**Background**

We send packing crews to drinks wholesalers and build their equipment ourselves. Crews stack cartons on pallets by hand, in a different warehouse each week, and their backs suffer. We need a hand-guided pneumatic lifting arm on a battery-driven, walk-behind cart. One person drives it to the pallet, steers the carton by hand and lets the arm carry the weight.

**Goals**

- Lift 20 kg. Cartons stand side by side, so only their closed tops are free, at least 240 x 320 mm.
- Handle carton tops from 300 mm to 1.8 m above the floor at 1.4 m from the arm's turning axis. The cart may be moved between rows.
- Turn through at least 270°, with no more than 60 N of hand force. Stay where it is left on a 2° floor.
- Drive at 4 km/h.
- Material and shop cost of at most €18,000 each.

**Constraints**

- Twenty a year.
- No floor fixings. Nothing may stand on the floor outside a width of 850 mm.
- With full load at full reach it must not tip on a 5° slope.
- Pass doors 850 mm wide and 2.1 m high. Mass at most 300 kg, for our tail lifts.
- 24 V batteries, to suit our chargers, and a rated draw of 1,050 W.
- If power or air fails, or a stop is pressed, the carton must not drop. A slow set-down is allowed.
- Finger gaps of 25 mm between moving links, to ISO 13854.
- Indoors, with dust and damp floors.
- Our workshop turns, mills, welds, bends, cuts sheet and prints plastic parts. Local suppliers offer castings, mouldings, forgings, gears, heat treatment and coating.

## Design

### Reach, height and the loads that follow

Two links of 945 and 800 mm, with 238 mm of fixed offsets, put the head at 238 + 945 cos a + 800 cos b from the swivel. Here a and b are the links' angles above level. With a from 15° to 100° and b from −80° to +25°, the lips travel from about 205 to 2,030 mm above the floor.

I estimate 4 kg for head and wrist, 6 for the upper link, 5 for the elbow and 7 for the lower link. With 20 kg on the head:

- Shoulder: (20 + 4 + 6 + 5 + 3.5) kg x 9.81 x 0.945 m = 357 N·m
- Elbow: (20 + 4 + 3) kg x 9.81 x 0.8 m = 212 N·m
- Swivel: about 500 N·m of tilting at full reach; I size for 570

### Choosing the arm, the lift and the footing

| Question | Option | Result |
|---|---|---|
| Arm | Jib with hoist | Carton top at 1.8 m plus some 350 mm of hoist and gripper is higher than the 2.1 m door |
| | Column with carriage | Needs 1.5 m of stroke, and guides for 500 N·m |
| | Two links, each a parallelogram | **Chosen**: keeps the head level and folds to pass the door |
| Lift | One cylinder per link | 2.3 kN at 0.6 MPa needs an 80 mm bore. Its rigid body, about 95 mm across, won't pass between bars 93.5 mm apart, and its seals stick at hand speed |
| | Two braided air muscles per link | **Chosen**: bought braided hose, with caps that we turn and crimp on ourselves |
| Footing | Longer wheelbase | Keeps the post further from the pallet and adds nothing sideways |
| | 50 kg of ballast behind the post | **Chosen** |
| Turning | Motor and gear | Cost, and one more axis to guard |
| | By hand, against friction pads | **Chosen** for the cost aim |

### Keeping the cart on its wheels

The ballast's centre lies 468 mm behind the drive wheels' line. That is 50 x 0.468 = 23.4 kg·m, or 165 N at a head 1.39 m ahead of the line. I estimate that 325 to 350 N tips the cart at full reach. Without the ballast about 160 N would do it, less than the carton's 196 N.

A steel horn in the elbow meets a cam and ends the reach at 1,550 to 1,605 mm. Load pins in both muscle anchors let the controller limit the load moment.

### Links that leave room for fingers

At the shoulder the front pivot sits 68 mm ahead of the rear one and 39 mm below it. With the link at 15° the bars' centre lines are 55 mm apart, which leaves 25 mm between 30 mm bars. With level pivots they would close to 18 mm and the bars would collide. The upper link's pivots lean 39 mm forward over 106 mm for the same reason, and keep 26 mm or more. The panels' brackets sit on the bars' outer faces: on the edges between the bars, their feet and screws would leave only 19 mm with the lower link right down.

Bars are 30 x 15 mm flats on needle bearings and 16 mm hardened pins. The front bars are struts. A 945 mm bar would buckle at 6.4 kN if 15 mm thick and at 15 kN if 20 mm. I thicken only the middle, for about 13 kN against a load of 3.3 kN.

### What each axis needs and has

| Axis | Needs | Has |
|---|---|---|
| Swivel | 20 N·m to stay put on 2° | Two pads: 2 x 3.9 kN x 0.2 x 17.5 mm = 27 N·m |
| Shoulder, at the top | 357 x 0.70 / (0.15 x 0.85) = 1.96 kN | Two muscles, about 2.8 kN |
| Elbow, at +25° | 192 N·m / 88 mm = 2.2 kN | Two muscles, about 2.8 kN |
| Drive | 162 N on 2°, with 3% rolling drag | 2 x 16.9 N·m / 0.13 m = 260 N |

The lower muscles' fixed pin stands plumb above the front pivot, so their leverage roughly follows the cosine of the link's angle, as the weight's does. Muscle forces are estimates.

The swivel's 35 mm spindle has no step where it bends most: 570 N·m gives 135 MPa in quenched and tempered 42CrMo4. The shrunk-on flange's edge acts as a notch of about 2.7, which makes some 365 MPa, so the fatigue life has to be worked out before release. Two opposed taper roller bearings carry the housing.

### Holding the carton when something fails

The elbow block stays level, so both link angles appear there, and it carries both spring-applied brakes. With 7.5 kN on two pads at friction 0.4 they hold 570 N·m at 95 mm and 330 N·m at 55 mm, over 1.5 times the loads above. Blocking valves shut the air in the muscles.

Eight suction cups grip the top within 210 x 288 mm. They pull off at 8 x 145 = 1,160 N, and each has a check valve. The tank keeps feeding the ejector, and a buffer module gives the controller time to let the carton down.

### Made without moulds, at twenty a year

No mould or casting pattern pays back at this volume, so nearly all shapes are flat, round or straight.

| Pieces | Material | Process | What it asks of the shape |
|---|---|---|---|
| Deck rim, guards, tiller tube | S235, S355 | Bent tube, welded | One bend radius per piece |
| Rails, hangers | S235 | Sawn, drilled | Stock sections |
| Deck, top plate, ballast | S235 | Laser | Flat |
| Posts | 6063 slotted profile | Sawn, tapped | Square ends |
| Link bars | 6061-T6 flat | Sawn, routed, reamed | Near and far alike |
| Cheeks | 6061-T6, 6 mm | Laser, reamed | One plate for both sides |
| Swivel housing, yokes, panel brackets | 6061-T6 | Milled | Reached by straight tools |
| Pins | Hardened shafting | Hard-turned ends | Soft core for threads |
| Horn, cam, brake sectors | 450 HB steel | Laser | Flat |
| Spacers | Acetal | Turned | Plain sleeves |
| Tiller shells, board cover | PA12 | Powder printed | 2 to 3 mm walls |
| Side panels | ABS | Routed | Flat |

I buy the wheels, twin transaxle, certified 25 l tank, compressor, valves, brakes, load pins, encoders, damper and cups. The painted or plated frame and the sealed swivel bearings suit damp floors and dust. The stub axles, steering arms and tie links are only blackened and need oiling.

### Air and cables past three joints

Tubes and cables hang in a loop beside the top plate, with 500 mm of slack. They enter the back of the shoulder and follow the bars in clips. The ejector's tube arches at the wrist, which gives it length for the upper link's travel.

### Order of assembly, and service

Weld and coat the chassis, then fit axles, steering and battery tray. Build the deck with posts, ballast, tank, compressor and valves on a bench and lower it on. Add the top plate, spindle and housing. Stack the boom on its pins from the far side to the near side, choosing shims at the shoulder. Hang the head, close the near cheeks, run the tubes, and fit panels and batteries last. Panels pull off their magnets, batteries slide out sideways, and a spanner reaches the lower muscles' bolts in place.

### Check against the brief

| Target | Verdict |
|---|---|
| 20 kg | To be tested: muscle force is 1.3 times the need at the worst angle, by estimate |
| Carton top 240 x 320 mm | Met: 210 x 288 mm |
| 300 mm to 1.8 m, at 1.4 m out | Met. The 300 mm level is reached only from 1,260 to 1,555 mm out, and to just beyond 1,400 mm once the reach stop has come in |
| 270° | Met: 300° |
| 60 N; stays put on 2° | Missed close in: 17 N at full reach and 54 N at 500 mm, but uphill on 2° the slope adds 24 kg x 9.81 x sin 2° = 8 N. The controller's inner limit must move from 500 to 600 mm. The pads' friction is to be tested |
| 4 km/h | To be tested: with 30:1 gears, 522°/s on 260 mm tyres gives 4.3 km/h, so they may roll 6% smaller as they flatten under load. Gears of 32:1 would give 4.0 km/h at best, and just miss it |
| €18,000 | Not costed: parts and shop hours must be priced before release. Shop-made muscles, the hand-turned swivel and mould-free parts serve it |
| No floor fixings; 850 mm; doors | Met: free-standing, 758 mm wide, at most 1,973 mm high in travel |
| 5° slope | To be tested: 7° by estimate |
| 300 kg | To be tested: about 255 kg by estimate (ballast 50, base and top plates 60, batteries, air units, drive and wheels 60, the rest 85), before the added ballast, which may take it close to the limit |
| 24 V, 1,050 W | Missed: 43 A for compressor and drive, plus about 18 W, is already 1,050 W, without the buffer module's charging (12 W) and the drive brakes' coils. An interlock must hold the compressor off during travel |
| No dropped carton | To be tested |
| 25 mm gaps between links | Missed in places: the bars keep 25 mm, but the end stops between the cheeks close fully, as do those of the swivel and the head, which need guards too. Guards must keep fingers out from between the cheeks. Their shape has to be worked out, as the bars sweep through the openings. With the head turned crosswise, a bottom bar also comes within 25 mm of the grip under it once the upper link passes about +4°, and can touch it above +10°. How to keep a hand from being caught there has to be worked out too |
| Dust, damp floors | To be tested |

Dangers I don't accept:

- A person leaning on the loaded head with 130 N at full reach can lift a wheel. The reach stop must come in to just beyond 1.4 m, and more ballast is needed. How much and where has to be worked out, within the 45 kg or so left under the mass limit: the steering leaves no room for another plate under the present ones.
- If a carton tears off, the head jumps 100 to 210 mm before the brakes stop it. Rubber edging softens the cup plate's rim, except beside the grips, where their bars and controls need the room. The lower link needs a damper too, with its place still to be found, as the swollen muscles fill that link from bar to bar. Quick lifts then take more force, and a test must show that the blow is harmless.

A weak spot I accept:

- With the upper link above +10°, the head turns only about 75° each way.

Weak spots that stay open:

- Fully swollen muscles, 48 mm each, press lightly on each other and the bars, which can chafe the braid. The bars must stand further apart, unless a life test shows no harm.
- The batteries hold 840 Wh at a slow draw but only some 60% of that at 22 A, so a compressor that never rests empties them in about an hour. The buyer must say how long a charge has to last.

The model that follows doesn't have these changes yet:

- Holding up its release: reach stop and ballast, the lower link's damper, the guards between the cheeks, protection for hands between grips and bottom bars, guards at the swivel's and head's stops, the inner limit, the compressor's interlock, room for the muscles

design.py (build123d, millimetres) builds the pieces and their assembly, and ends with product, the parts list, where each made piece names the folder of its shop programs. Its other words: bodies: what moves as one, the first standing still; joins: how the copies of a body hold; joints: a tree, each at 0 in the pose drawn; flexible: thin and springy; stops: copies that meet at the end of a range; loops: pins that close a linkage; rolls: how it runs on the floor; springs: their two ends; cables: drawn only; order: each copy with the way it comes from, and how far; show: about six seconds of the product at work; set: formed after fitting; along: threaded on before the wire is fixed; slings: cloth or cord fast to two bodies; carries: the load of its use; yearly: how many are made in a year; spec: the ratings, loads, sizes and flows of such a product; drives: what moves each axis; tools: tool points with their payload. Part 1 of 5:

FILE: design.py
"""Air-muscle balancer arm for cartons, on a walk-behind electric cart."""
import math
from collections import defaultdict, namedtuple
from contextlib import contextmanager
from functools import cache

from build123d import *


UP, DOWN = Vector(0, 0, 1), Vector(0, 0, -1)
RIGHT, LEFT, BACK, FRONT = Vector(1, 0, 0), Vector(-1, 0, 0), Vector(0, 1, 0), Vector(0, -1, 0)
ON, UNDER = (Align.CENTER, Align.CENTER, Align.MIN), (Align.CENTER, Align.CENTER, Align.MAX)
BOTH = (-1, 1)
G18 = 9.728  # air ports, ISO 228 G1/8
PITCH = {3: 0.5, 4: 0.7, 5: 0.8, 6: 1, 8: 1.25, 10: 1.5, 12: 1.75, 16: 1.5, 36: 1.5, G18: 0.907}  # M16 and M36 are fine threads
CLEAR = {3: 3.4, 4: 4.5, 5: 5.5, 6: 6.6, 8: 9, 10: 11, 12: 13.5}
RELIEF = {12: 9.4, 30: 27.6}  # thread undercuts, DIN 76
DOWEL_TIGHT, BEARING_TIGHT = 0.02, 0.05  # press fits
COUNTERSINK = 13.6  # takes ISO 10642 M6
LEAD = 0.5  # lead-in of seats and shaft ends
EDGE_BREAK = 0.4  # on cut edges that a hand meets
Bore = namedtuple("Bore", "kind d at along depth blind")  # kind: drill, countersink, tap, ream or sink (a flat-bottomed counterbore)


def through(kind, d, depth, spots, along=DOWN):
    """Holes right through a wall; a spot with two numbers lies on top of a plate of that depth."""
    return [Bore(kind, d, Vector(*p, depth) if len(p) == 2 else Vector(p), along, depth, False) for p in spots]


def blind(kind, d, depth, spots, along=DOWN):
    return [Bore(kind, d, Vector(p), along, depth, True) for p in spots]


def polar(radius, angle, origin=(0, 0), beside=0):
    c, s = math.cos(math.radians(angle)), math.sin(math.radians(angle))
    return (origin[0] + radius * c - beside * s, origin[1] + radius * s + beside * c)


def corners(x, y, origin=(0, 0)):
    return [(origin[0] + i * x, origin[1] + j * y) for i in BOTH for j in BOTH]


def stepped(start, *steps, lead=LEAD):
    """The (radius, z) outline of a shaft from steps of (diameter, z of its end), with every outer corner chamfered."""
    points, sizes = [], [0, *(d for d, _ in steps), 0]
    for k, (d, end) in enumerate(steps):
        low, high = (min(lead, max(d - other, 0) / 2) for other in (sizes[k], sizes[k + 2]))
        points += [(d / 2 - low, start), (d / 2, start + low), (d / 2, end - high), (d / 2 - high, end)]
        start = end
    return list(dict.fromkeys((round(r, 4), round(z, 4)) for r, z in points))


# ---- Cart chassis
TYRE_D, TYRE_W, RIM_D, TREAD_BLOCKS, SPOKES = 260, 85, 100, 48, 8
AXLE_Z, STEER_X, DRIVE_X, WHEEL_Y = TYRE_D / 2, -370, 215, 275
AXLE_TUBE_Y = WHEEL_Y - 50
HUB_IN, HUB_OUT, AXLE_WASHER = -25, 22, (26, 13, 4)
DECK_X, DECK_Y, DECK_Z, DECK_BEND, DECK_TUBE = 370, 280, 332.5, 60, (25, 2)
DECK_PATH = [(DECK_X, 0), (DECK_X, DECK_Y), (-DECK_X, DECK_Y), (-DECK_X, 0)]
RAIL, RAIL_WALL, RAIL_CORNER, RAIL_L, RAIL_Y = 30, 3, 4.5, 770, 130
RAIL_Z = DECK_Z - DECK_TUBE[0] / 2 - RAIL / 2
GUARD_TUBE, GUARD_BEND = (19, 1.5), 58
GUARD_R = GUARD_TUBE[0] / 2
GUARD_Z = RAIL_Z + RAIL / 2 - GUARD_R
SIDE_GUARD_Y, SIDE_GUARD_HALF, END_GUARD_X, END_GUARD_HALF = 350, 392, 422, 320
UPRIGHT_TUBE, SIDE_UPRIGHT, END_UPRIGHT, COPE_SHORT = (16, 1.5), 160, 110, 6
COPES = through("drill", 2 * GUARD_R, 2 * GUARD_R, [(x, 0, GUARD_R) for x in (0, 2 * GUARD_BEND)])
GUARD_ARM_L = SIDE_GUARD_Y - RAIL_Y - RAIL / 2
GUARD_ARM_X, HOOK_X, HOOK_D, HOOK_L = 105, 220, 8, 30
PULL_D, PULL_BEND = 10, 15
PULL_PATH = [(-135, 0), (-110, 0), (-90, -20), (90, -20), (110, 0), (135, 0)]
STRAP, STRAP_X, STRAP_DROP, STRAP_END, SIDE_BAR_D = 16, 127, 52, 11, 14
SIDE_GUARD_BORES = through("drill", CLEAR[6], 2 * GUARD_R, [(STRAP_X, 0, GUARD_R)])
STRAP_BORES = through("drill", CLEAR[6], STRAP, [(0, 0, STRAP / 2)]) + through("drill", CLEAR[6], STRAP, [(STRAP / 2, -STRAP_DROP, 0)], LEFT)
SIDE_BAR_HALF = STRAP_X - STRAP / 2
HANGER_W, HANGER_H, HANGER_WALL, HANGER_CORNER, HANGER_L, HANGER_BOLT, PAD_X = 60, 100, 6, 12, 50, 12, -42
HANGER_Z = RAIL_Z - RAIL / 2 - HANGER_H
HANGER_BORES = through("drill", CLEAR[8], HANGER_WALL, [(0, s * HANGER_BOLT, 0) for s in BOTH], UP)
BOSS_X, BOSS = 335, stepped(0, (20, DECK_TUBE[0]))
BOSS_BORES = through("tap", 10, DECK_TUBE[0], [(0, 0)])

# ---- Batteries: two U1 blocks in a tray under the deck, which slide out sideways between the wheels
BATTERY, BATTERY_GAP, TRAY_X = (130, 195, 165), 12, -17
TRAY_T, TRAY_BEND, TRAY_HALF_L, TRAY_HALF_W, TRAY_H, TRAY_FLANGE, TRAY_BOLT = 3, 3, 145, 119, 202, 149, 137
RAIL_BORES = [b for d, z in ((15, RAIL / 2), (CLEAR[8], RAIL_WALL - RAIL / 2))  # the screw's head passes the upper wall and bears on the lower one
              for b in through("drill", d, RAIL_WALL, [(TRAY_X + s * TRAY_BOLT, 0, z) for s in BOTH])]
BATTERY_CLAMP, BATTERY_CORNER, CRADLE_T = (60, 150, 8), 6, 6
BATTERY_CLAMP_BORES = through("tap", 8, BATTERY_CLAMP[2], [(0, 0)])
TERMINAL, TERMINAL_Y, BOOT_WALL = 14, 75, 2  # lifted over the cradle, the boots pass 11 under the rail
TRAY_OUT, FUSE_Z, FUSE_HALF, SOCKET_X, SOCKET, PLUG = TRAY_HALF_W + TRAY_T, 120, 24, 75, (40, 36, 22), (34, 30, 18)
TRAY_SCREWS = [(x, s * FUSE_HALF) for x in (-SOCKET_X, 0, SOCKET_X) for s in BOTH]
TRAY_BORES = through("tap", 4, TRAY_T, [(x, -TRAY_OUT, FUSE_Z + z) for x, z in TRAY_SCREWS], BACK)

# ---- Counterweight: 50 kg between the rails, without which the rated load tips the cart at full stretch
WEIGHT, WEIGHT_PLATES, WEIGHT_X, WEIGHT_BOLT = (168, 222, 25), 7, -253, 35
WEIGHT_BORES = through("drill", CLEAR[12], WEIGHT[2], [(0, s * WEIGHT_BOLT) for s in BOTH])
WEIGHT_BOLTS = [(WEIGHT_X, s * WEIGHT_BOLT) for s in BOTH]

# ---- Steering
BEAM_W, BEAM_H, BEAM_L, KINGPIN_Y, STEER_LOCK, BUSH_FLANGE = 40, 35, 440, 200, 40, 1.5
BEAM_Z = HANGER_Z - BEAM_H
LEVER_T, LEVER_HALF, LEVER_L, PITMAN_L, PITMAN_Y, ACKERMANN, PITMAN_FLATS = 10, 19, 85, 72, 14, 18, 15
LEVER_Z = BEAM_Z - BUSH_FLANGE - LEVER_T
KNUCKLE_HALF, KNUCKLE_SCREWS = LEVER_Z - AXLE_Z, (24, 40)
LOCK_PIN_X = 12
LOCK_PIN_Y = (LEVER_HALF + 4 + LOCK_PIN_X * math.sin(math.radians(STEER_LOCK))) / math.cos(math.radians(STEER_LOCK))
BEAM_BOLTS = [(0, s * RAIL_Y + k * HANGER_BOLT, 0) for s in BOTH for k in BOTH]
BEAM_SINK = 9
BEAM_BORES = (through("ream", 23, BEAM_H, [(0, y, 0) for y in (-KINGPIN_Y, 0, KINGPIN_Y)], UP) + through("drill", CLEAR[8], BEAM_H, BEAM_BOLTS, UP)
              + blind("sink", 15, BEAM_SINK, BEAM_BOLTS, UP) + blind("ream", 8 - DOWEL_TIGHT, 16, [(LOCK_PIN_X, s * LOCK_PIN_Y, 0) for s in BOTH], UP))
STUB_OUT = WHEEL_Y - KINGPIN_Y
STUB_THREAD = (12, 117, STUB_OUT + HUB_OUT + 2)  # size, tip, end
STUB_AXLE = stepped(-50, (40, 22), (26, STUB_OUT + HUB_IN), (20, STUB_OUT + HUB_OUT - 2), (RELIEF[12], STUB_THREAD[2]), STUB_THREAD[:2])
STUB_BORES = through("ream", 20, 2 * KNUCKLE_HALF, [(0, -KNUCKLE_HALF, 0)], BACK) + through("drill", CLEAR[8], 2 * KNUCKLE_HALF, [(0, -KNUCKLE_HALF, -z) for z in KNUCKLE_SCREWS], BACK)
KINGPIN_L = HANGER_Z + BUSH_FLANGE + 0.3 - AXLE_Z + KNUCKLE_HALF
KINGPIN = stepped(-5, (26, 0), (20.05, 2 * KNUCKLE_HALF - 1), (19.95, KINGPIN_L))
KINGPIN_BORES = blind("tap", 8, 16, [(0, 0, KINGPIN_L)])
TILLER_TUBE, TILLER_Z, TILLER_REACH, TILLER_BEND, TILLER_RISE = (30, 2), 250, 197, 70, 198
TILLER_PATH = [(16, 0), (-TILLER_REACH, 0), (-TILLER_REACH, TILLER_RISE)]
TILLER_CLIPS = (154, 179)
TILLER_BORES = through("drill", CLEAR[4], TILLER_TUBE[0], [(-TILLER_REACH - TILLER_TUBE[0] / 2, y, 0) for y in TILLER_CLIPS], RIGHT)
SHAFT_NECK = HANGER_Z + BUSH_FLANGE + 0.3 - LEVER_Z
SHAFT_THREAD = (12, -20, -2.5)
STEERING_SHAFT = stepped(SHAFT_THREAD[1], SHAFT_THREAD[::2], (RELIEF[12], 1), (19.95, SHAFT_NECK), (45, 128))
TILLER_SEAT = through("sink", TILLER_TUBE[0] + 0.2, 45, [(22.5, 0, TILLER_Z - LEVER_Z)], LEFT)
TIE_RUN, TIE_W, TIE_T = (LEVER_L - PITMAN_L, KINGPIN_Y - ACKERMANN - PITMAN_Y), 22, 8
TIE_L = math.hypot(*TIE_RUN)
STEERING_ARM_BORES = through("tap", 8, LEVER_T, [(LEVER_L, -ACKERMANN), *[(0, -y) for y in KNUCKLE_SCREWS]])
PITMAN_BORES = through("tap", 8, LEVER_T, [(PITMAN_L, s * PITMAN_Y) for s in BOTH])
TIE_BORES = through("ream", 12, TIE_T, [(0, 0), (TIE_L, 0)])

# ---- Tiller
FOLD_Z, FOLD_RANGE, STEM_LEAN, FORK_T, FORK_R, FORK_DROP, FOLD_PIN = 484, 60, 5, 4, 28, 80, 18
STEM_TUBE, STEM_FROM, HANDLEBAR_AT, HANDLEBAR_TUBE, HANDLEBAR_L = (32, 3), 84, 415, (22, 3), 530
STEM_TO, STEM_SCREW = HANDLEBAR_AT + 18, STEM_FROM + 22
STEM_FOOT, FOOT_FLAT_TO = stepped(-20, (42, 60), (38, STEM_FROM), (25.6, STEM_FROM + 50), lead=1), 52
TILLER_PIN_AT, TILLER_PIN_D, FORK_EAR = 38, 8, 22  # a ball-lock pin through both forks and the foot holds the tiller upright
STEM_FOOT_BORES = (through("drill", 10.1, TILLER_TUBE[0], [(0, 15, 0)], FRONT) + through("ream", 6 - DOWEL_TIGHT, TILLER_TUBE[0], [(0, 15, FOLD_PIN)], FRONT)
                   + through("drill", CLEAR[6], 26, [(0, 13, STEM_SCREW)], FRONT) + through("drill", TILLER_PIN_D + 0.1, TILLER_TUBE[0], [(0, 15, TILLER_PIN_AT)], FRONT))
STEM_BORES = through("drill", CLEAR[6], 32, [(0, 16, STEM_SCREW)], FRONT) + through("sink", HANDLEBAR_TUBE[0] + 0.1, 32, [(0, 16, HANDLEBAR_AT)], FRONT)
SHELL_ROWS = [(-115, 0, 23, 19), (-65, -3, 35, 27), (0, -9, 48, 33), (65, -3, 35, 27), (115, 0, 23, 19)]  # along the bar, middle, half width, height
SHELL_WALL, SHELL_SCREW_Y, SHELL_NECK, SPEED_KNOB, KEY_AT = 3, 70, (42, 50), (-32, 0, 36), (-62, -36, 14)
DIRECTION_AT = (KEY_AT[0], -KEY_AT[1], KEY_AT[2])  # forward and reverse
SHELL_CABLE_WAYS = [(-14, 28), (-20, -50)]
HANDLEBAR_BORES = through("drill", CLEAR[4], 22, [(0, s * SHELL_SCREW_Y, 11) for s in BOTH])
GRIP_D, GRIP_L = 33, 115

# ---- Frame and air supply
BASE, BASE_CLIP = (720, 560, 10), 50
BASE_Z = DECK_Z + DECK_TUBE[0] / 2
POST, POST_L, POST_CORE = 50, 425, 10.25
POST_SLOT = [(25, -4), (21, -4), (21, -10), (17, -10), (11, -4), (11, 4), (17, 10), (21, 10), (21, 4), (25, 4)]  # takes slot 8 nuts
POST_Z = BASE_Z + BASE[2]
TOP = (700, 450, 12)
TOP_Z = POST_Z + POST_L + TOP[2]
POSTS = corners((TOP[0] - POST) / 2, (TOP[1] - POST) / 2) + [(-155, 0), (155, 0)]
POST_BORES = blind("tap", 12, 28, [(0, 0, POST_L)]) + blind("tap", 12, 28, [(0, 0, 0)], UP)
TANK_AT, TANK_D, TANK_L, TANK_H, TANK_FEET, TANK_PORT = (0, -185), 240, 576, 164, (168, 72), -212
TANK_DISH, TANK_SEAM = 62, (7, 1)
COMPRESSOR_AT, COMPRESSOR_FEET = (20, 135), (170, 55)
REGULATORS, REGULATOR_FEET = [(-315, -20), (-315, 95)], [(-14, -27), (14, 27)]
GAUGE_Z = 45
HAND_VALVE_AT, HAND_VALVE_FEET, GROMMET_AT, GROMMET_HOLE = (-240, 150), [(-19, 0), (19, 0)], (-185, 185), 40
STOP_AT, GUIDE_AT, EDGE_BRACKET, EDGE_SCREWS = (137, 255), (-135, 255), (60, 100, 3), [(-18, -55), (18, -55)]
STOP_HOLE = 22.3  # IEC 60947-5-1 panel hole
CLIP_T, CLIP_EYE = 1.5, (14, 4.5)  # P-clips: the tab, and where the cable lies beside and above the screw's seat
DECK_CLIPS = [(x, -262) for x in (-130, -100, 115)]

# ---- Valve panel behind the compressor
PANEL_W, PANEL_H, PANEL_T, PANEL_BEND, PANEL_FOOT, PANEL_Y = 570, 190, 4, 4, 42, 226
PANEL_SCREWS, PANEL_SCREW_OUT, PANEL_HOLE = (-150, 90, 275), 28, 7
BOARD, BOARD_AT, BOARD_HOLES, BOARD_LIFT = (100, 80, 1.6), (15, 115), corners(45, 35), 8
BOARD_PLUGS = {"supply": (-35, 34), "contactor": (-25.5, 34), "stop": (-16, 34), "shoulder": (-2, 34), "boom": (24, 34),
               "valves": (32, -33), "lower regulator": (17, -33), "deck": (-1, -33), "upper regulator": (-19, -33), "blocking valves": (-33, -33)}
BOARD_COVER, COVER_WALL, COVER_EARS = (112, 92, 36), 2, [(0, -54), (0, 54)]
UNIT_FOOT, CORD_GRIP_AT, CORD_GRIP_HALF = 4, (43, 174), 11
PANEL_UNITS = {"Cart driver": ([(-220, 115)], 56), "Fuse block": ([(-115, 115)], 48), "Contactor": ([(-70, 115)], 32),
               "Main switch": ([(-60, 44)], 25), "Charge socket": ([(-260, 38)], 21), "Muscle air filter": ([(276, 115)], 36),
               "Valve manifold": ([(99, 115)], 44), "Blocking valves": ([(147, 115)], 44), "Proportional regulator": ([(193, 115), (239, 115)], 52)}  # places, and half the distance between the screws
PANEL_BORES = (through("tap", 4, PANEL_T, [(x, y + s * half) for spots, half in PANEL_UNITS.values() for x, y in spots for s in BOTH] + [(BOARD_AT[0] + x, BOARD_AT[1] + y) for x, y in COVER_EARS])
               + through("tap", 4, PANEL_T, [(CORD_GRIP_AT[0] + s * CORD_GRIP_HALF, CORD_GRIP_AT[1]) for s in BOTH])
               + through("tap", 3, PANEL_T, [(BOARD_AT[0] + x, BOARD_AT[1] + y) for x, y in BOARD_HOLES]))
DECK_UNITS = {"Buffer module": ((-58, 12), 60), "Tilt switch": ((42, 12), 22), "Tank pressure sensor": ((-20, -45), 22)}  # on the base plate behind the tank
DECK_UNIT_SCREWS = [(x + s * half, y) for (x, y), half in DECK_UNITS.values() for s in BOTH]
FEET = corners(*TANK_FEET, TANK_AT) + corners(*COMPRESSOR_FEET, COMPRESSOR_AT)
BASE_BORES = (through("drill", CLEAR[8], BASE[2], FEET) + through("tap", 6, BASE[2], [(-x, PANEL_Y + PANEL_SCREW_OUT) for x in PANEL_SCREWS])
              + through("tap", 4, BASE[2], DECK_CLIPS + DECK_UNIT_SCREWS))
BASE_GROMMET_AT, PANEL_GROMMET_AT = (95, 10), (-140, 38)

# ---- Swivel
SWIVEL, SWIVEL_RANGE = -22, 150
FLANGE_T, NECK_H, FLANGE_DOWN, SPINDLE_D, NECK_FLATS, RING_T = 12, 44, -42, 35, 42, 10
SPINDLE_SEAT = SPINDLE_D - BEARING_TIGHT  # the flange is shrunk on
FLANGE_TOP = NECK_H + RING_T - 1
FLANGE = stepped(FLANGE_DOWN, (50, 0), (110, FLANGE_T), (50, FLANGE_TOP), lead=1)
FLANGE_SCREWS = [polar(42, 10 + 90 * k) for k in range(4)]
SWIVEL_PEG, PEG_SLEEVE, SLEEVE_STRETCH = (-12, -50), (28, 22, 18), 0.5
LOBE_ANGLE = math.degrees(math.atan2(-SWIVEL_PEG[1], -SWIVEL_PEG[0]))
RING_R, LOBE_L, LOBE_W = 30, 62, 36
FLANGE_BORES = through("drill", CLEAR[10], FLANGE_T, FLANGE_SCREWS)
FLOOR_Z, FLOOR_T, FLOOR_FRONT, FLOOR_NOTCH, FLOOR_CORNER, FLOOR_SINK = 849, 24, 116, 72, 8.5, 8
HOUSING, PILOT_D, HOUSING_WAY, RING_SHOULDER = (80, 90, 195), 72, 36, 3.5
LOW_TAPER, HIGH_TAPER = (SPINDLE_D, 62, 18, 14), (30, 55, 17, 13)  # 32007 and 32006: bore, outside, width, width of the cup
PILOT = PILOT_D - 0.06
HOUSING_Z = FLOOR_Z + FLOOR_T
LOW_SEAT, HIGH_SEAT = 8, 157  # shoulders of the outer rings above the housing's foot
COLLAR_D, COLLAR_H = 45, HOUSING_Z + LOW_SEAT - LOW_TAPER[2] - TOP_Z - NECK_H - RING_T
COLLAR, COLLAR_BORE = stepped(0, (52, 2), (COLLAR_D, COLLAR_H)), SPINDLE_D + 0.05
NUT_Z = HOUSING_Z + HIGH_SEAT + HIGH_TAPER[2] - TOP_Z
SPINDLE_TOP, SPINDLE_THREAD = 396, (30, NUT_Z + 12, NUT_Z, 1.5)
# The spindle is quenched and tempered bar, with no step where it bends most: 570 N m give 135 MPa at the flange's mouth.
SPINDLE = stepped(FLANGE_DOWN - 8, (42, FLANGE_DOWN), (SPINDLE_D, NUT_Z - HIGH_TAPER[2] - 4), (HIGH_TAPER[0], NUT_Z - 3), (RELIEF[30], NUT_Z), SPINDLE_THREAD[:2], (28, SPINDLE_TOP))
# An index plunger in the housing's back locks the boom straight ahead for travel, and its switch closes the contactor's coil circuit only then.
PARK_Z, PARK_PIN, PARK_STROKE, PARK_THREAD, PARK_NECK, PARK_SWITCH = 130, 10, 10, (16, 21), 14, (10, 12, 12)
# Below it, disc springs that are squeezed by 2.1 press two opposed saddle pads on the spindle, each with 3.9 kN or 5 MPa. At friction 0.2 they drag with 27 N m,
# or 17 N at the head; the boom with 20 kg at full reach asks 20 N m on a 2 degree floor. A seal under the upper bearing keeps its grease off them, and the plugs take up wear.
DRAG_Z, DRAG_BORE, DRAG_LINING, DRAG_WRAP, DRAG_SPRINGS, DRAG_PLUG = 87, 32, 4, 6, (31.5, 16.3, 8.7), (36, 15)
DRAG_PAD = stepped(-DRAG_WRAP, (DRAG_BORE - 0.1, DRAG_LINING), (16, DRAG_LINING + 8))
MID_SEAL, MID_SEAT = (SPINDLE_D, 47, 7), 144
SPINDLE_BORES = blind("drill", PARK_PIN + 0.2, PARK_STROKE, [(-SPINDLE_D / 2, 0, HOUSING_Z + PARK_Z - TOP_Z)], RIGHT)
TOP_BORES = (through("tap", 10, TOP[2], FLANGE_SCREWS)
             + through("tap", 6, TOP[2], [(a + x, b + y) for spots, feet in ((REGULATORS, REGULATOR_FEET), ([HAND_VALVE_AT], HAND_VALVE_FEET), ([STOP_AT, GUIDE_AT], EDGE_SCREWS)) for a, b in spots for x, y in feet]))

# ---- Boom. In each block x points out along the boom, y up and z across, from the block's first pivot
SHOULDER_AT, LOWER_L, LOWER_ANGLE, LOWER_RANGE = (27, 900), 945, 64.5, (15, 100)
FRONT_PIVOT = (68, FLOOR_Z + FLOOR_T / 2 - SHOULDER_AT[1])  # ahead of the rear one and below it, so that the bars keep a finger gap of 25 (ISO 13854)
ELBOW_PIVOT, UPPER_L, UPPER_ANGLE, UPPER_RANGE = (152, -23), 800, -20, (-80, 25)
TOP_PIVOT = (39, 106)  # from the bottom bars' pivot; it leans forward, so that the bars keep their finger gap with the link right down
BAR_W, BAR_T, CHEEK_T, THRUST, END_PLAY = 30, 15, 6, (30, 16.2, 1.5), 0.25
BAR_IN = HOUSING[1] / 2 + THRUST[2] + END_PLAY
BAR_MID, BAR_OUT = BAR_IN + BAR_T / 2, BAR_IN + BAR_T
CHEEK_IN = BAR_OUT + THRUST[2] + END_PLAY
CHEEK_OUT = CHEEK_IN + CHEEK_T
STRUT_T, STRUT_SPAN = 20, (245, 810)  # the front bars are struts, and are thicker between the cheeks: 13 kN buckle one, and it bears 3.3
NEEDLE, PIN_D, SPIGOT_D = (16.03, 22, 12), 16, 12  # HN1612, full of needles, on h6 shafting
# A side push on the head twists the lower link's bars. At the shoulder, shims behind the thrust washers set each bar's end play to 0.05 to 0.1,
# so that the washers take the twist off the needles
SHIM = (*THRUST[:2], 0.2)
PIVOT_PIN = stepped(0.5 - CHEEK_OUT, (SPIGOT_D - 0.03, -CHEEK_IN), (PIN_D, CHEEK_IN), (SPIGOT_D - 0.03, CHEEK_OUT - 0.5))
SPACER_D, SPACER_BORE = 20, 16.2
LOWER_LIFT, LOWER_ANCHOR, UPPER_ANCHOR, ANCHOR_STEP, REAR_TIE, HOSE_CLIPS_AT = 150, 850, 690, 22, 880, 622
UPPER_LIFT = (14, 97)  # the upper muscles' fixed pin, from the bottom bars' pivot
# Each pair of muscles hangs on a load pin. Its flag sets it to measure square to its lever, so that it reads the link's torque
LOAD_PIN_HEAD, FLAG, FLAG_ANGLE = (24, 7), (22, 12, 3), 210
EAR_IN, EAR_T, EAR_R, EAR_DROP, EAR_FOOT, EAR_SCREWS = 25, 12, 15, 85, 28, (-32, -72)
EAR_REACH = SHOULDER_AT[0] + FRONT_PIVOT[0] - HOUSING[0] / 2
EAR_BORES = (through("ream", PIN_D, EAR_T, [(0, 0)]) + through("tap", 4, EAR_T, [polar(FLAG[0], FLAG_ANGLE)])
             + blind("tap", 8, 22, [(-EAR_REACH, y, EAR_T / 2) for y in EAR_SCREWS], RIGHT))
FLOOR_SCREWS, CHEEK_SCREW = corners(30, 36), -28
EAR_BOLTS = [(-HOUSING[0] / 2, s * (EAR_IN + EAR_T / 2), SHOULDER_AT[1] + FRONT_PIVOT[1] + LOWER_LIFT + y - HOUSING_Z) for s in BOTH for y in EAR_SCREWS]
DRAG_MOUTHS = {s: [(s * HOUSING[0] / 2, 0, DRAG_Z)] for s in BOTH}
HOUSING_BORES = (blind("tap", 8, 16, [(x, y, 0) for x, y in FLOOR_SCREWS], UP) + through("drill", CLEAR[8], HOUSING[0], EAR_BOLTS, RIGHT)
                 + through("drill", SPACER_BORE, HOUSING[1], [(SHOULDER_AT[0], HOUSING[1] / 2, SHOULDER_AT[1] - HOUSING_Z)], FRONT)
                 + through("tap", PARK_THREAD[0], 26, [(-HOUSING[0] / 2, 0, PARK_Z)], RIGHT)
                 + [b for s, mouth in DRAG_MOUTHS.items() for b in through("sink", DRAG_BORE, 33, mouth, LEFT * s) + blind("tap", DRAG_PLUG[0], 12, mouth, LEFT * s)])
FLOOR_BORES = (through("drill", CLEAR[8], FLOOR_T, FLOOR_SCREWS) + blind("sink", 15, FLOOR_SINK, [(x, y, 0) for x, y in FLOOR_SCREWS], UP)
               + through("drill", SPACER_BORE, HOUSING[1], [(SHOULDER_AT[0] + FRONT_PIVOT[0], HOUSING[1] / 2, FLOOR_T / 2)], FRONT)
               + [b for s in BOTH for b in blind("tap", 8, 16, [(CHEEK_SCREW, s * CHEEK_IN, FLOOR_T / 2)], FRONT * s)])
STOP_SLEEVE, STUD_COLLAR, STUD_GROOVE = (22, 16, 14), 1.5, 15
STUD_D = STOP_SLEEVE[1] + SLEEVE_STRETCH
STOP_STUD = stepped(0.5 - CHEEK_T, (SPIGOT_D - 0.03, 0), (STOP_SLEEVE[0], STUD_COLLAR), (STUD_D, 7), (STUD_GROOVE, 10), (STUD_D, STUD_COLLAR + STOP_SLEEVE[2]))
STOP_STUD_BORES = blind("tap", 6, 12, [(0, 0, STOP_STUD[0][1])], UP)
STOP_OFF = (BAR_W + STOP_SLEEVE[0]) / 2
RAISE_STOP, LOWER_STOP = polar(45, LOWER_RANGE[1], beside=STOP_OFF), polar(-60, LOWER_RANGE[0], beside=STOP_OFF)


def stop_between(top, low, high):
    """Where one stop meets the bottom bar at the high angle and the top bar at the low one, from the bottom bar's pivot."""
    (c1, s1), (c2, s2) = polar(1, high), polar(1, low)
    below, spread = top[1] * c2 - top[0] * s2 - STOP_OFF, s1 * c2 - c1 * s2
    return ((below * c1 - STOP_OFF * c2) / spread, (below * s1 - STOP_OFF * s2) / spread)


UPPER_STOP = stop_between(TOP_PIVOT, *UPPER_RANGE)
ELBOW_STOP, ELBOW_TOP, ELBOW_ANCHOR = ((ELBOW_PIVOT[0] + x, ELBOW_PIVOT[1] + y) for x, y in (UPPER_STOP, TOP_PIVOT, UPPER_LIFT))
WRIST_STOP = (TOP_PIVOT[0] - UPPER_STOP[0], TOP_PIVOT[1] - UPPER_STOP[1])  # it shares the blow with the elbow's stop
# The top bars turn on stub pins, which leave the room between them to the muscles and the ejector
STUB_PIN_L = CHEEK_IN - HOUSING[1] / 2
STUB_PIN = stepped(0.5 - CHEEK_T, (SPIGOT_D - 0.03, 0), (PIN_D, STUB_PIN_L))
STUB_PIN_BORES = through("tap", 6, STUB_PIN_L - STUB_PIN[0][1], [(0, 0, STUB_PIN[0][1])], UP)
# A damper from the top bars' tie to a pin in the wrist is pushed in as the head rises, and comes out freely
DAMPER_TIE, DAMPER_PIN, DAMPER_TUBE, DAMPER_ROD, DAMPER_EYE = 500, (21, 34), (28, 20, 205), (10, 215), (24, 16)
ELBOW_TIE, ELBOW_CABLE_WAY = (100, 112), ((124, 90), 20)
SHOULDER_PINS, WRIST_PINS = [(0, 0), FRONT_PIVOT], [(0, 0), DAMPER_PIN]
ELBOW_PINS = [*SHOULDER_PINS, ELBOW_PIVOT, ELBOW_TIE]
SHOULDER_CHEEK = [(-67, -51), (89, -51), (89, 165), (74, 180), (-35, 180), (-67, 80)]
ELBOW_CHEEK = [(-80, -4), (-15, -22), (30, -22), (56, -55), (84, -55), (100, -42), (175, -42), (216, 0), (216, 123.5), (-48, 123.5), (-80, 106)]
WRIST_CHEEK = [(-18, -28), (-8, -37), (59, -37), (59, 0), (52, 114), (44, 122), (26, 122), (-38, 58), (-38, 42), (-18, 20)]
SHOULDER_FLOOR_SCREWS = [(CHEEK_SCREW - SHOULDER_AT[0], FRONT_PIVOT[1])]

# ---- Brakes in the elbow, the shoulder's on the near side and the elbow's on the far side; encoders on the far side of elbow and wrist
Brake = namedtuple("Brake", "pivot side radius angle swing")  # radius and angle place the pads; swing is the range of the sector's arm
SHOULDER_BRAKE, ELBOW_BRAKE = Brake((0, 0), 1, 95, 115, [a + 180 for a in LOWER_RANGE]), Brake(ELBOW_PIVOT, -1, 55, 125, UPPER_RANGE)
SECTOR_T, SECTOR_HUB, SECTOR_ARM, SECTOR_SCREWS, BRAKE_PAD = 4, 26, 126, (90, 112), (22, 40)
WASHER_M8 = (16, 8.4, 1.6)
SECTOR_OUT = BAR_IN - WASHER_M8[2]
# A tube is welded through each sector, and takes over two fifths of the brake's torque across to the other bar: by an arm at the shoulder's brake, by the reach cam at the elbow's.
ARM_T, ARM_SPACER = 6, (16, 8.4, 6)
ARM_OUT = BAR_IN - ARM_SPACER[2]
TORQUE_TUBE = (26, SPACER_BORE, SECTOR_OUT + ARM_OUT)
TUBE_SEAT = TORQUE_TUBE[0] + 0.3
BRAKE_FEET, BRAKE_PORT = [(24, -14), (24, 14)], (7, -34, -62)
BRAKE_SCREWS = {b.side: [polar(b.radius + x, b.angle, b.pivot, y) for x, y in BRAKE_FEET] for b in (SHOULDER_BRAKE, ELBOW_BRAKE)}
ENCODER_RING, READER_ANGLES, READER, READER_AT, READER_FEET = (32, 23, 5), {"elbow": 100, "wrist": 5}, (24, 20, 22), 28.5, [(32, -8), (32, 8)]
READER_SCREWS = {body: [polar(x, angle, beside=y) for x, y in READER_FEET] for body, angle in READER_ANGLES.items()}
BRAKE_VALVE_AT, BRAKE_VALVE, BRAKE_COIL, BRAKE_VALVE_FEET = (32, 76), (26, 36, 24), 22, [(0, -12), (0, 12)]
BRAKE_VALVE_SCREWS = [(BRAKE_VALVE_AT[0] + x, BRAKE_VALVE_AT[1] + y) for x, y in BRAKE_VALVE_FEET]

# ---- Reach stop in the elbow: a horn on the near front bar meets a round heel on the near bottom bar when the head is 1550 to 1605 from the swivel
REACH_T, REACH_HUB = 8, 20
HORN_NOSE, HORN_W, HORN_ARM, HORN_SCREWS = polar(45, 200), 32, 62, (32, 52)
HEEL_AT, HEEL_R = (-27, 11), 31
HORN_BORES = through("drill", SPACER_BORE, REACH_T, [(0, 0)]) + through("drill", 8.2, REACH_T, [(x, 0) for x in HORN_SCREWS])
CAM_BORES = through("drill", 8.2, REACH_T, [(x, 0) for x in SECTOR_SCREWS])

# ---- White side panels: length, width, cut corner, and where the middle lies
PANEL_SHEET, STANDOFF, LINK_COVER_IN = 4, 12, CHEEK_OUT + 8
MAGNET, MAGNET_DISC = (16, 4.5), (18, 1)  # pot magnets hold the panels from behind
BRACKET_OUT = LINK_COVER_IN - MAGNET[1] - MAGNET_DISC[1]
SHOULDER_COVER, SHOULDER_STANDOFFS = (158, 165, 22, (55, 105)), [(3, 155), (68, 145), (68, 50)]
ELBOW_COVER, ELBOW_STANDOFFS = (376, 172, 25, (100, 38)), [(-50, 35), (45, 108), (200, 50)]
ELBOW_LID = (235, 2 * (CHEEK_OUT + STANDOFF + MAGNET[1] + MAGNET_DISC[1] + PANEL_SHEET))
LID_NOTCH = (28, 166)  # the upper link rises into it
WRIST_COVER, WRIST_STANDOFFS = (120, 170, 24, (-7, 92)), [(31, 72), (44, 24), (-29, 48)]
LOWER_COVER, LOWER_BRACKETS = (736, 90, 14, (557, -58)), (280, 500, 720)
UPPER_COVER, UPPER_BRACKETS = (622, 106, 12, (411, 63)), (180, 400, 620)
ANGLE_FOOT, ANGLE_LEG, ANGLE_T, ANGLE_L, ANGLE_SCREW, ANGLE_HOLE = 25, 40, 4, 36, 10, 20
# The brackets' pads lie on the bars' outer faces, which leaves the finger gap between the bars free
BRACKET_PAD, BRACKET_SCREWS = BRACKET_OUT - BAR_OUT, [(s * ANGLE_SCREW, -BAR_W / 2, 0) for s in BOTH]
BRACKET_BORES = (through("drill", CLEAR[4], BRACKET_PAD, BRACKET_SCREWS) + blind("sink", 8.5, BRACKET_PAD - ANGLE_T, BRACKET_SCREWS)
                 + through("tap", 4, ANGLE_T, [(0, ANGLE_HOLE, 0)]))


def bar_bores(length, holes, sector=(), brackets=(), clips=()):
    return (through("ream", NEEDLE[1] - BEARING_TIGHT, BAR_T, [(0, 0), (length, 0)]) + through("drill", 8.2, BAR_T, [(x, 0) for x in holes]) + through("tap", 8, BAR_T, [(x, 0) for x in sector])
            + through("tap", 4, BAR_T, [(x + s * ANGLE_SCREW, 0) for x in brackets for s in BOTH])
            + blind("tap", 4, 10, [(x + s * ANGLE_SCREW, BAR_W / 2, BAR_T / 2) for x in clips for s in BOTH], FRONT))


# Near and far bars are alike, and so are near and far cheeks: each has the holes of both sides
REAR_BAR_BORES = bar_bores(LOWER_L, (747, REAR_TIE), [LOWER_L - x for x in SECTOR_SCREWS], LOWER_BRACKETS)
FRONT_BAR_BORES = bar_bores(LOWER_L, [LOWER_ANCHOR + k * ANCHOR_STEP for k in (-1, 0, 1)], [LOWER_L - x for x in HORN_SCREWS])
BOTTOM_BAR_BORES = bar_bores(UPPER_L, [UPPER_ANCHOR + k * ANCHOR_STEP for k in (-1, 0, 1)], SECTOR_SCREWS, UPPER_BRACKETS)
TOP_BAR_BORES = bar_bores(UPPER_L, (108, DAMPER_TIE), clips=[HOSE_CLIPS_AT])

# ---- McKibben muscles, two in each link, of 20 braid: the lower pair between yokes, the upper pair on eyes
# At 0.6 MPa, less losses, a lower one (laid at 17 degrees) pulls 3 kN at full length and 1.4 kN at 19% contraction; an upper one (16 degrees) 3.4 kN, and 1.4 kN at 21%.
# They swell from 21 to 48 across. With their link right down the upper ones are at their thinnest, and pass the torque tube by 3.
MUSCLE_Y, MUSCLE_D, MUSCLE_BORE, BLADDER_WALL, BRAID_WALL, MUSCLE_SWELL = 23.5, 36, 16, 1.5, 1, 36
YOKE_T, YOKE_STEM, YOKE_BACK, YOKE_FACE, YOKE_HALF = 28, 16, 26, 38, 38
PORTED_COLLAR, CLOSED_COLLAR, CAP_D, CAP_SPIGOT, CAP_GROOVE, CAP_PORT = 36, 8, 30, 30, 14, 27
PORTED_EYE, CLOSED_EYE, EYE_PORT, EYE_BACK, EYE_W, BUSH = 26, 12, 17, 14, 20, (18, PIN_D + 0.05, 15)
# The braid runs on past the bladder onto a metal land. The ferrule beads it into two grooves there, and its own lip hooks into a third.
LAND_D, LAND_L, LAND_GROOVE, GROOVE_W, BRAID_FROM, BRAID_GROOVES = MUSCLE_BORE + 2 * BLADDER_WALL, 19, 17, 3, 4, (7, 13)
PORT_FACE, PORT_SPOT, FITTING_H, VALVE_REACH = 12.5, 16, 12, 14  # spot face for the sealing ring, ISO 1179
YOKE_BORES = through("ream", BUSH[0], YOKE_STEM, [(0, YOKE_STEM / 2, 0)], FRONT) + through("drill", CLEAR[8], YOKE_FACE - YOKE_BACK, [(YOKE_FACE, s * MUSCLE_Y, 0) for s in BOTH], LEFT)
CLOSED_CAP_BORES = blind("tap", 8, 15, [(0, 0, 0)], UP)
CLOSED_EYE_BORES = through("ream", BUSH[0], EYE_W, [(0, EYE_W / 2, 0)], FRONT)
PIVOT_SPACER = (SPACER_D, PIN_D - 0.1, 2 * (BAR_IN - END_PLAY))
HORN_SPACER = (*PIVOT_SPACER[:2], PIVOT_SPACER[2] - REACH_T)
YOKE_SPACER, EAR_SPACER, DAMPER_SPACER = ((SPACER_D, SPACER_BORE, wall - YOKE_STEM / 2 - END_PLAY) for wall in (BAR_IN, EAR_IN, CHEEK_IN))
SHORT_EYE_SPACER, LONG_EYE_SPACER = ((SPACER_D, SPACER_BORE, wall - MUSCLE_Y - EYE_W / 2 - END_PLAY) for wall in (BAR_IN, CHEEK_IN))
MIDDLE_SPACER = (SPACER_D, SPACER_BORE, 2 * MUSCLE_Y - EYE_W - END_PLAY)
FERRULE_TUBE, CRIMP = (25, LAND_D + 2 * BRAID_WALL, 28), 0.4  # the crimp squeezes the bladder by 27%, and the braid on the land by 40%


def port_bores(collar, port):
    return (blind("drill", 6, collar + CAP_SPIGOT - port + 2, [(0, 0, collar + CAP_SPIGOT)]) + blind("sink", PORT_SPOT, CAP_D / 2 - PORT_FACE, [(CAP_D / 2, 0, port)], LEFT)
            + blind("drill", 4, PORT_FACE, [(PORT_FACE, 0, port)], LEFT) + blind("tap", G18, 7.5, [(PORT_FACE, 0, port)], LEFT))


def cap_outline(collar, back=0):
    """The collar, the grooved land for ferrule and braid, and a grooved spigot for the bladder."""
    land = [step for z in BRAID_GROOVES for step in ((LAND_D, z), (LAND_GROOVE, z + GROOVE_W))]
    steps = [(LAND_GROOVE, GROOVE_W), *land, (LAND_D, LAND_L), (MUSCLE_BORE, LAND_L + GROOVE_W), (CAP_GROOVE, LAND_L + 2 * GROOVE_W), (MUSCLE_BORE, CAP_SPIGOT)]
    return stepped(-back, (CAP_D, collar), *[(d, collar + z) for d, z in steps])


def beads(radius):
    """The (radius, z) line of a layer that dips into the land's two grooves."""
    dip = (LAND_D - LAND_GROOVE) / 2
    return [p for z in BRAID_GROOVES for p in ((radius, z - LEAD), (radius - dip, z + LEAD), (radius - dip, z + GROOVE_W - LEAD), (radius, z + GROOVE_W + LEAD))]


PORTED_CAP_BORES, PORTED_EYE_BORES = CLOSED_CAP_BORES + port_bores(PORTED_COLLAR, CAP_PORT), CLOSED_EYE_BORES + port_bores(PORTED_EYE, EYE_PORT)
LOWER_PULL = Vector(polar(LOWER_ANCHOR, LOWER_ANGLE, (0, -LOWER_LIFT)))
UPPER_PULL = Vector(polar(UPPER_ANCHOR, UPPER_ANGLE)) - Vector(UPPER_LIFT)
LOWER_SLEEVE, UPPER_SLEEVE = LOWER_PULL.length - 2 * YOKE_FACE - PORTED_COLLAR - CLOSED_COLLAR, UPPER_PULL.length - PORTED_EYE - CLOSED_EYE
DAMPER_RUN = Vector(polar(UPPER_L - DAMPER_TIE, UPPER_ANGLE, DAMPER_PIN)) - Vector(TOP_PIVOT)

# ---- Wrist and suction head
HEAD_OUT, HEAD_TURN, WRIST_FLOOR_DROP, WRIST_FLOOR_T, WRIST_FLOOR_W, WRIST_FLOOR_X = 59, -7, 37, 20, 50, -32
WRIST_SCREWS, EJECTOR_AT, EJECTOR_FEET = (13, 44), (44, 64), [(0, -11), (0, 11)]
EJECTOR_BODY, EJECTOR_MIDDLE, EJECTOR_PORT = (20, 84, 48), (0, 18, -50), (16, 52, -CHEEK_IN)
BUTTON_ANGLE, BUTTON_X, BUTTON_IN, BUTTON_DEPTH = (20, 50, 36), 34, 31, 28  # a second stop button looks out of the wrist's front
BUTTON_HOLE = 16.2  # IEC 60947-5-1 panel hole
BUTTON_ANGLE_BORES = (through("drill", BUTTON_HOLE, ANGLE_T, [(0, BUTTON_IN, 0)])
                      + through("tap", 4, ANGLE_T, [(y, 0, BUTTON_X - ANGLE_T - EJECTOR_AT[0]) for _, y in EJECTOR_FEET], BACK))
TONGUE_T, TONGUE_PLAY, TONGUE_POST, TONGUE_POSTS = 6, 0.6, (12, 6.4, 20), corners(10, 26, (-38, 0))
TONGUE_HALF, HEAD_BUSH = [(-61, 39), (-18, 39), (22, 18)], (18, PIN_D + 0.05, 5.5)
TURN_STOP, TURN_PIN, TURN_PIN_OUT, TURN_STUD_D = 48, (8, 50), 10, 13
HEAD_RANGE = 180 - 2 * math.degrees(math.asin((TURN_PIN[0] + TURN_STUD_D) / 4 / TURN_STOP))
WRIST_FLOOR_BORES = (through("tap", 6, WRIST_FLOOR_T, TONGUE_POSTS) + through("ream", TURN_PIN[0] - DOWEL_TIGHT, WRIST_FLOOR_T, [(-TURN_STOP, 0)])
                     + [b for s in BOTH for b in blind("tap", 6, 12, [(x - HEAD_OUT, s * CHEEK_IN, WRIST_FLOOR_T / 2) for x in WRIST_SCREWS], FRONT * s)])
TONGUE_BORES = (through("ream", HEAD_BUSH[0], TONGUE_T, [(0, 0, 0)], UP) + through("drill", TURN_PIN[0] + 0.2, TONGUE_T, [(-TURN_STOP, 0, 0)], UP)
                + through("countersink", CLEAR[6], TONGUE_T, [(x, y, 0) for x, y in TONGUE_POSTS], UP))
HEAD_PLATE, CUSHION, CUSHION_WASHER = (190, 268, 5), (38, 14, 10), 3  # the washer seats on a shoulder and squeezes each cushion from 12 to 10
HEAD_JOURNAL = HEAD_PLATE[2] + CUSHION[2] + CUSHION_WASHER
TONGUE_Z = HEAD_JOURNAL + THRUST[2] + TONGUE_PLAY
HEAD_DROP, SPINDLE_HEAD = TONGUE_Z + TONGUE_T + TONGUE_POST[2], TONGUE_Z + TONGUE_T + THRUST[2]
SPINDLE_FLATS = 24
HEAD_SPINDLE = stepped(-CUSHION[2], (CUSHION[1], HEAD_JOURNAL), (PIN_D, SPINDLE_HEAD), (28, SPINDLE_HEAD + 6), lead=0.3)
HEAD_SPINDLE_BORES = blind("tap", 8, 20, [(0, 0, -CUSHION[2])], UP)
# The bellows pull a carton in until it seats on the supports inside them. Its top then lies 33 under the plate, 14 under the spindle's bolt, and 25 or more under grips and lever (ISO 13854).
CUP_X, CUP_PITCH, CUP_D, CUP_STEM, CUP_LIP, CUP_STROKE = 72, 74, 66, 13, 48, 15
CUPS = [(s * CUP_X, (k - 1.5) * CUP_PITCH) for s in BOTH for k in range(4)]
HEAD_CORNER, EDGING = 12, (7, 9, 2.5)  # the rubber edging's grip on the plate, its bulge beyond the rim, and its lips
REAR_EDGING, FRONT_EDGING = ((105, 300), (-57.5, 0)), ((21, 272), (99.5, 0))  # size and middle of the areas that it covers, clear of grips and controls
GRIP_ROOT, GRIP_SWEEP, GRIP_BAR_L, GRIP_FLAT, GRIP_FLAT_L, GRIP_SCREWS = (34, 84), 10, 190, 6, 56, (10, 38)
GRIP_BAR_BORES = through("tap", 6, 11 + GRIP_FLAT, [(0, -GRIP_FLAT, z) for z in GRIP_SCREWS], BACK)
GRIP_HOLES = [polar(z, s * (90 - GRIP_SWEEP), (GRIP_ROOT[0], s * GRIP_ROOT[1])) for s in BOTH for z in GRIP_SCREWS]


def cheek_bores(pins, taps, screws):
    return through("ream", SPIGOT_D, CHEEK_T, pins) + through("tap", 4, CHEEK_T, taps) + [b for d, spots in screws.items() for b in through("drill", CLEAR[d], CHEEK_T, spots)]


SHOULDER_CHEEK_BORES = cheek_bores([*SHOULDER_PINS, RAISE_STOP], SHOULDER_STANDOFFS, {8: SHOULDER_FLOOR_SCREWS})
ELBOW_CHEEK_BORES = (cheek_bores([*ELBOW_PINS, ELBOW_TOP, LOWER_STOP, ELBOW_STOP], [*ELBOW_STANDOFFS, polar(FLAG[0], FLAG_ANGLE, ELBOW_ANCHOR)],
                                 {8: BRAKE_SCREWS[1] + BRAKE_SCREWS[-1], 4: READER_SCREWS["elbow"] + BRAKE_VALVE_SCREWS}) + through("ream", PIN_D, CHEEK_T, [ELBOW_ANCHOR]))
WRIST_FLOOR_SCREWS = [(x, WRIST_FLOOR_T / 2 - WRIST_FLOOR_DROP) for x in WRIST_SCREWS]
EJECTOR_SCREWS = [(EJECTOR_AT[0] + x, EJECTOR_AT[1] + y) for x, y in EJECTOR_FEET]
WRIST_CHEEK_BORES = cheek_bores([*WRIST_PINS, TOP_PIVOT, WRIST_STOP], WRIST_STANDOFFS, {6: WRIST_FLOOR_SCREWS, 4: EJECTOR_SCREWS + READER_SCREWS["wrist"]})


def end_taps(d, depth, half):
    return blind("tap", d, depth, [(0, 0, half)]) + blind("tap", d, depth, [(0, 0, -half)], UP)


PIVOT_PIN_BORES = end_taps(6, 12, CHEEK_OUT - 0.5)
ANCHOR_PIN, ANCHOR_PIN_BORES = stepped(-BAR_IN, (PIN_D, BAR_IN)), end_taps(8, 16, BAR_IN)
SIDE_BAR, SIDE_BAR_BORES = stepped(-SIDE_BAR_HALF, (SIDE_BAR_D, SIDE_BAR_HALF), lead=0), end_taps(6, 12, SIDE_BAR_HALF)


# ======== Features that many pieces share
def drill(bores):
    """Sinks the holes into the part being built. Blind threads and seats are drilled deeper than they are finished."""
    for b in bores:
        with Locations(Plane(b.at, z_dir=b.along).location):
            Cylinder(b.d / 2, b.depth, align=ON, mode=Mode.SUBTRACT)
            if b.blind and b.kind in ("tap", "ream"):
                Cylinder(pilot_d(b) / 2, pilot_depth(b), align=ON, mode=Mode.SUBTRACT)
            if b.kind == "countersink":
                Cone(COUNTERSINK / 2, 1, COUNTERSINK / 2 - 1, align=ON, mode=Mode.SUBTRACT)
            if b.kind == "ream":
                Cone(b.d / 2 + LEAD, b.d / 2 - LEAD, 2 * LEAD, align=ON, mode=Mode.SUBTRACT)


def pilot_d(b):
    return round((b.d - {"tap": PITCH.get(b.d), "ream": 0.2 if b.d < 10 else 0.3}.get(b.kind, 0)) * 20) / 20


def pilot_depth(b):
    return b.depth + (3 * PITCH[b.d] if b.kind == "tap" else 1 if b.kind == "ream" else 0)

def outline(points, radius=0, plane=Plane.XY):
    with BuildSketch(plane) as sketch:
        with BuildLine():
            Polyline(*dict.fromkeys(points), close=True)
        make_face()
        if radius:
            fillet(sketch.vertices(), radius)
    return sketch.sketch


def turned(profile, bores=(), bore=0):
    with BuildPart() as piece:
        revolve(outline([(bore / 2, profile[0][1]), *profile, (bore / 2, profile[-1][1])], plane=Plane.XZ), Axis.Z)
        drill(bores)
    return piece.part


@cache
def sleeve(d, bore, length):
    with BuildPart() as piece:
        with BuildSketch():
            Circle(d / 2)
            if bore:
                Circle(bore / 2, mode=Mode.SUBTRACT)
        extrude(amount=length)
    return piece.part


def bent(path, d, wall=0, bores=()):
    with BuildPart() as tube:
        with BuildSketch(Plane(path @ 0, z_dir=path % 0)):
            Circle(d / 2)
            if wall:
                Circle(d / 2 - wall, mode=Mode.SUBTRACT)
        sweep(path=path)
        drill(bores)
    return tube.part


def cornered(points, radius):
    with BuildLine() as path:
        FilletPolyline(*points, radius=radius)
    return path.wire()


def folded(points, radius, thickness, plane):
    """The section of a bent sheet from the corners of its middle line."""
    with BuildSketch(plane) as section:
        with BuildLine():
            FilletPolyline(*points, radius=radius + thickness / 2)
            offset(amount=thickness / 2, side=Side.BOTH)
        make_face()
        for end, inner in ((points[0], points[1]), (points[-1], points[-2])):
            with Locations(Location(end, math.degrees(math.atan2(end[1] - inner[1], end[0] - inner[0])))):
                Rectangle(thickness, 2 * thickness, align=(Align.MIN, Align.CENTER), mode=Mode.SUBTRACT)
    return section.sketch


def punch(d, spots):
    with Locations(*spots):
        Circle(d / 2, mode=Mode.SUBTRACT)


def rod(d, start, way, length, mode=Mode.ADD):
    with Locations(Plane(start, z_dir=way).location):
        Cylinder(d / 2, length, align=ON, mode=mode)


def block(size, foot=(0, 0, 0), mode=Mode.ADD):
    with Locations(foot):
        Box(*size, align=ON, mode=mode)


def rims(piece):
    """The outlines of a piece's bottom and top faces."""
    faces = piece.faces().sort_by(Axis.Z)
    return faces[0].outer_wire().edges() + faces[-1].outer_wire().edges()


def hexagon(flats, start, way=UP):
    with BuildSketch(Plane(start, z_dir=way)) as sketch:
        RegularPolygon(flats / 2, 6, major_radius=False)
    return sketch.sketch


def rounded_hexagon(flats, turn=0):
    with BuildSketch() as sketch:
        RegularPolygon(flats / 2, 6, major_radius=False, rotation=turn)
        fillet(sketch.vertices(), 3)
    return sketch.sketch


def mill_hexagon(flats, above, turn=0):
    """Cuts six flats on all of the part that stands above a height."""
    with BuildSketch(Plane.XY.offset(above)) as waste:
        Circle(flats)
        add(rounded_hexagon(flats, turn), mode=Mode.SUBTRACT)
    extrude(waste.sketch, flats, mode=Mode.SUBTRACT)


# ======== Made pieces: chassis
def make_deck_hoop():
    return bent(cornered(DECK_PATH, DECK_BEND), *DECK_TUBE)


def make_chassis_rail():
    with BuildPart() as rail:
        with BuildSketch(Plane.YZ):
            RectangleRounded(RAIL, RAIL, RAIL_CORNER)
            offset(amount=-RAIL_WALL, mode=Mode.SUBTRACT)
        extrude(amount=RAIL_L / 2, both=True)
        drill(RAIL_BORES)
    return rail.part


def make_deck_boss():
    return turned(BOSS, BOSS_BORES)


def make_axle_hanger():
    with BuildPart() as hanger:
        with BuildSketch(Plane.XZ):
            RectangleRounded(HANGER_W, HANGER_H, HANGER_CORNER, align=(Align.CENTER, Align.MIN))
            offset(amount=-HANGER_WALL, mode=Mode.SUBTRACT)
        extrude(amount=HANGER_L / 2, both=True)
        drill(HANGER_BORES)
    return hanger.part


def guard_path(half):
    """One half of a guard loop."""
    straight = half - GUARD_BEND
    with BuildLine() as path:
        Line((0, 0), (straight, 0))
        ThreePointArc((straight, 0), (half, GUARD_BEND), (straight, 2 * GUARD_BEND))
        Line((straight, 2 * GUARD_BEND), (0, 2 * GUARD_BEND))
    return path.wire()


def make_side_guard():
    return bent(guard_path(SIDE_GUARD_HALF), *GUARD_TUBE, SIDE_GUARD_BORES)


def make_end_guard():
    return bent(guard_path(END_GUARD_HALF), *GUARD_TUBE)


def coped(tube, end, copes):
    with BuildPart() as piece:
        with BuildSketch(Plane.YZ.offset(COPE_SHORT)):
            Circle(tube[0] / 2)
            Circle(tube[0] / 2 - tube[1], mode=Mode.SUBTRACT)
        extrude(amount=end - COPE_SHORT)
        drill(copes)
    return piece.part


def make_guard_upright():
    return coped(UPRIGHT_TUBE, 2 * GUARD_BEND - COPE_SHORT, COPES)


def make_guard_arm():
    return coped(GUARD_TUBE, GUARD_ARM_L, COPES[:1])


def make_rope_peg():
    return sleeve(HOOK_D, 0, HOOK_L)


def make_lashing_bow():
    return bent(cornered(PULL_PATH, PULL_BEND), PULL_D)


def make_side_bar_hanger():
    with BuildPart() as strap:
        with Locations((0, -STRAP_DROP / 2)):
            Box(STRAP, STRAP_DROP + 2 * STRAP_END, STRAP)
        drill(STRAP_BORES)
    return strap.part


def make_side_bar():
    return turned(SIDE_BAR, SIDE_BAR_BORES)


def make_battery_tray():
    low, high, wall = TRAY_T / 2, TRAY_H - TRAY_T / 2, TRAY_HALF_W + TRAY_T / 2
    with BuildPart() as tray:
        extrude(folded([(-TRAY_FLANGE, high), (-wall, high), (-wall, low), (wall, low), (wall, high), (TRAY_FLANGE, high)], TRAY_BEND, TRAY_T, Plane.YZ), TRAY_HALF_L, both=True)
        with Locations((0, 0), *corners(RAIL_Y, TRAY_BOLT)):
            Hole(CLEAR[8] / 2 + 0.5)
        drill(TRAY_BORES)
    return tray.part


def make_battery_cradle():
    with BuildPart() as cradle:
        with BuildSketch():
            RectangleRounded(2 * TRAY_HALF_L, 2 * (TRAY_HALF_W - TRAY_BEND), BATTERY_CORNER)
            with GridLocations(BATTERY[0] + BATTERY_GAP, 0, 2, 1):
                RectangleRounded(*BATTERY[:2], BATTERY_CORNER, mode=Mode.SUBTRACT)
            Rectangle(2 * BATTERY_GAP, 30, mode=Mode.SUBTRACT)
        extrude(amount=CRADLE_T)
    return cradle.part


def make_battery_clamp():
    with BuildPart() as clamp:
        with BuildSketch():
            RectangleRounded(*BATTERY_CLAMP[:2], 8)
        extrude(amount=BATTERY_CLAMP[2])
        drill(BATTERY_CLAMP_BORES)
    return clamp.part


def make_counterweight_plate():
    with BuildPart() as plate:
        with BuildSketch():
            RectangleRounded(*WEIGHT[:2], 20)
        extrude(amount=WEIGHT[2])
        drill(WEIGHT_BORES)
    return plate.part


# ======== Made pieces: steering and tiller
def make_axle_beam():
    with BuildPart() as beam:
        Box(BEAM_W, BEAM_L, BEAM_H, align=ON)
        drill(BEAM_BORES)
    return beam.part


def make_stub_axle():
    with BuildPart() as stub:
        add(turned(STUB_AXLE))
        Box(60, 2 * KNUCKLE_HALF, 300, mode=Mode.INTERSECT)
        drill(STUB_BORES)
    return stub.part


def make_kingpin():
    return turned(KINGPIN, KINGPIN_BORES)


def make_steering_arm():
    with BuildPart() as arm:
        with BuildSketch():
            add(outline([(-LEVER_HALF, LEVER_HALF), (-LEVER_HALF, -52), (LEVER_HALF, -52), (LEVER_L + 12, -ACKERMANN - 11), (LEVER_L + 12, -ACKERMANN + 9), (LEVER_HALF, LEVER_HALF)], 9))
            punch(20.4, [(0, 0)])
        extrude(amount=LEVER_T)
        drill(STEERING_ARM_BORES)
    return arm.part


def make_steering_shaft():
    with BuildPart() as shaft:
        add(turned(STEERING_SHAFT, TILLER_SEAT))
        with PolarLocations(PITMAN_FLATS / 2 + 5, 4):
            Box(10, 30, LEVER_T, align=ON, mode=Mode.SUBTRACT)
    return shaft.part
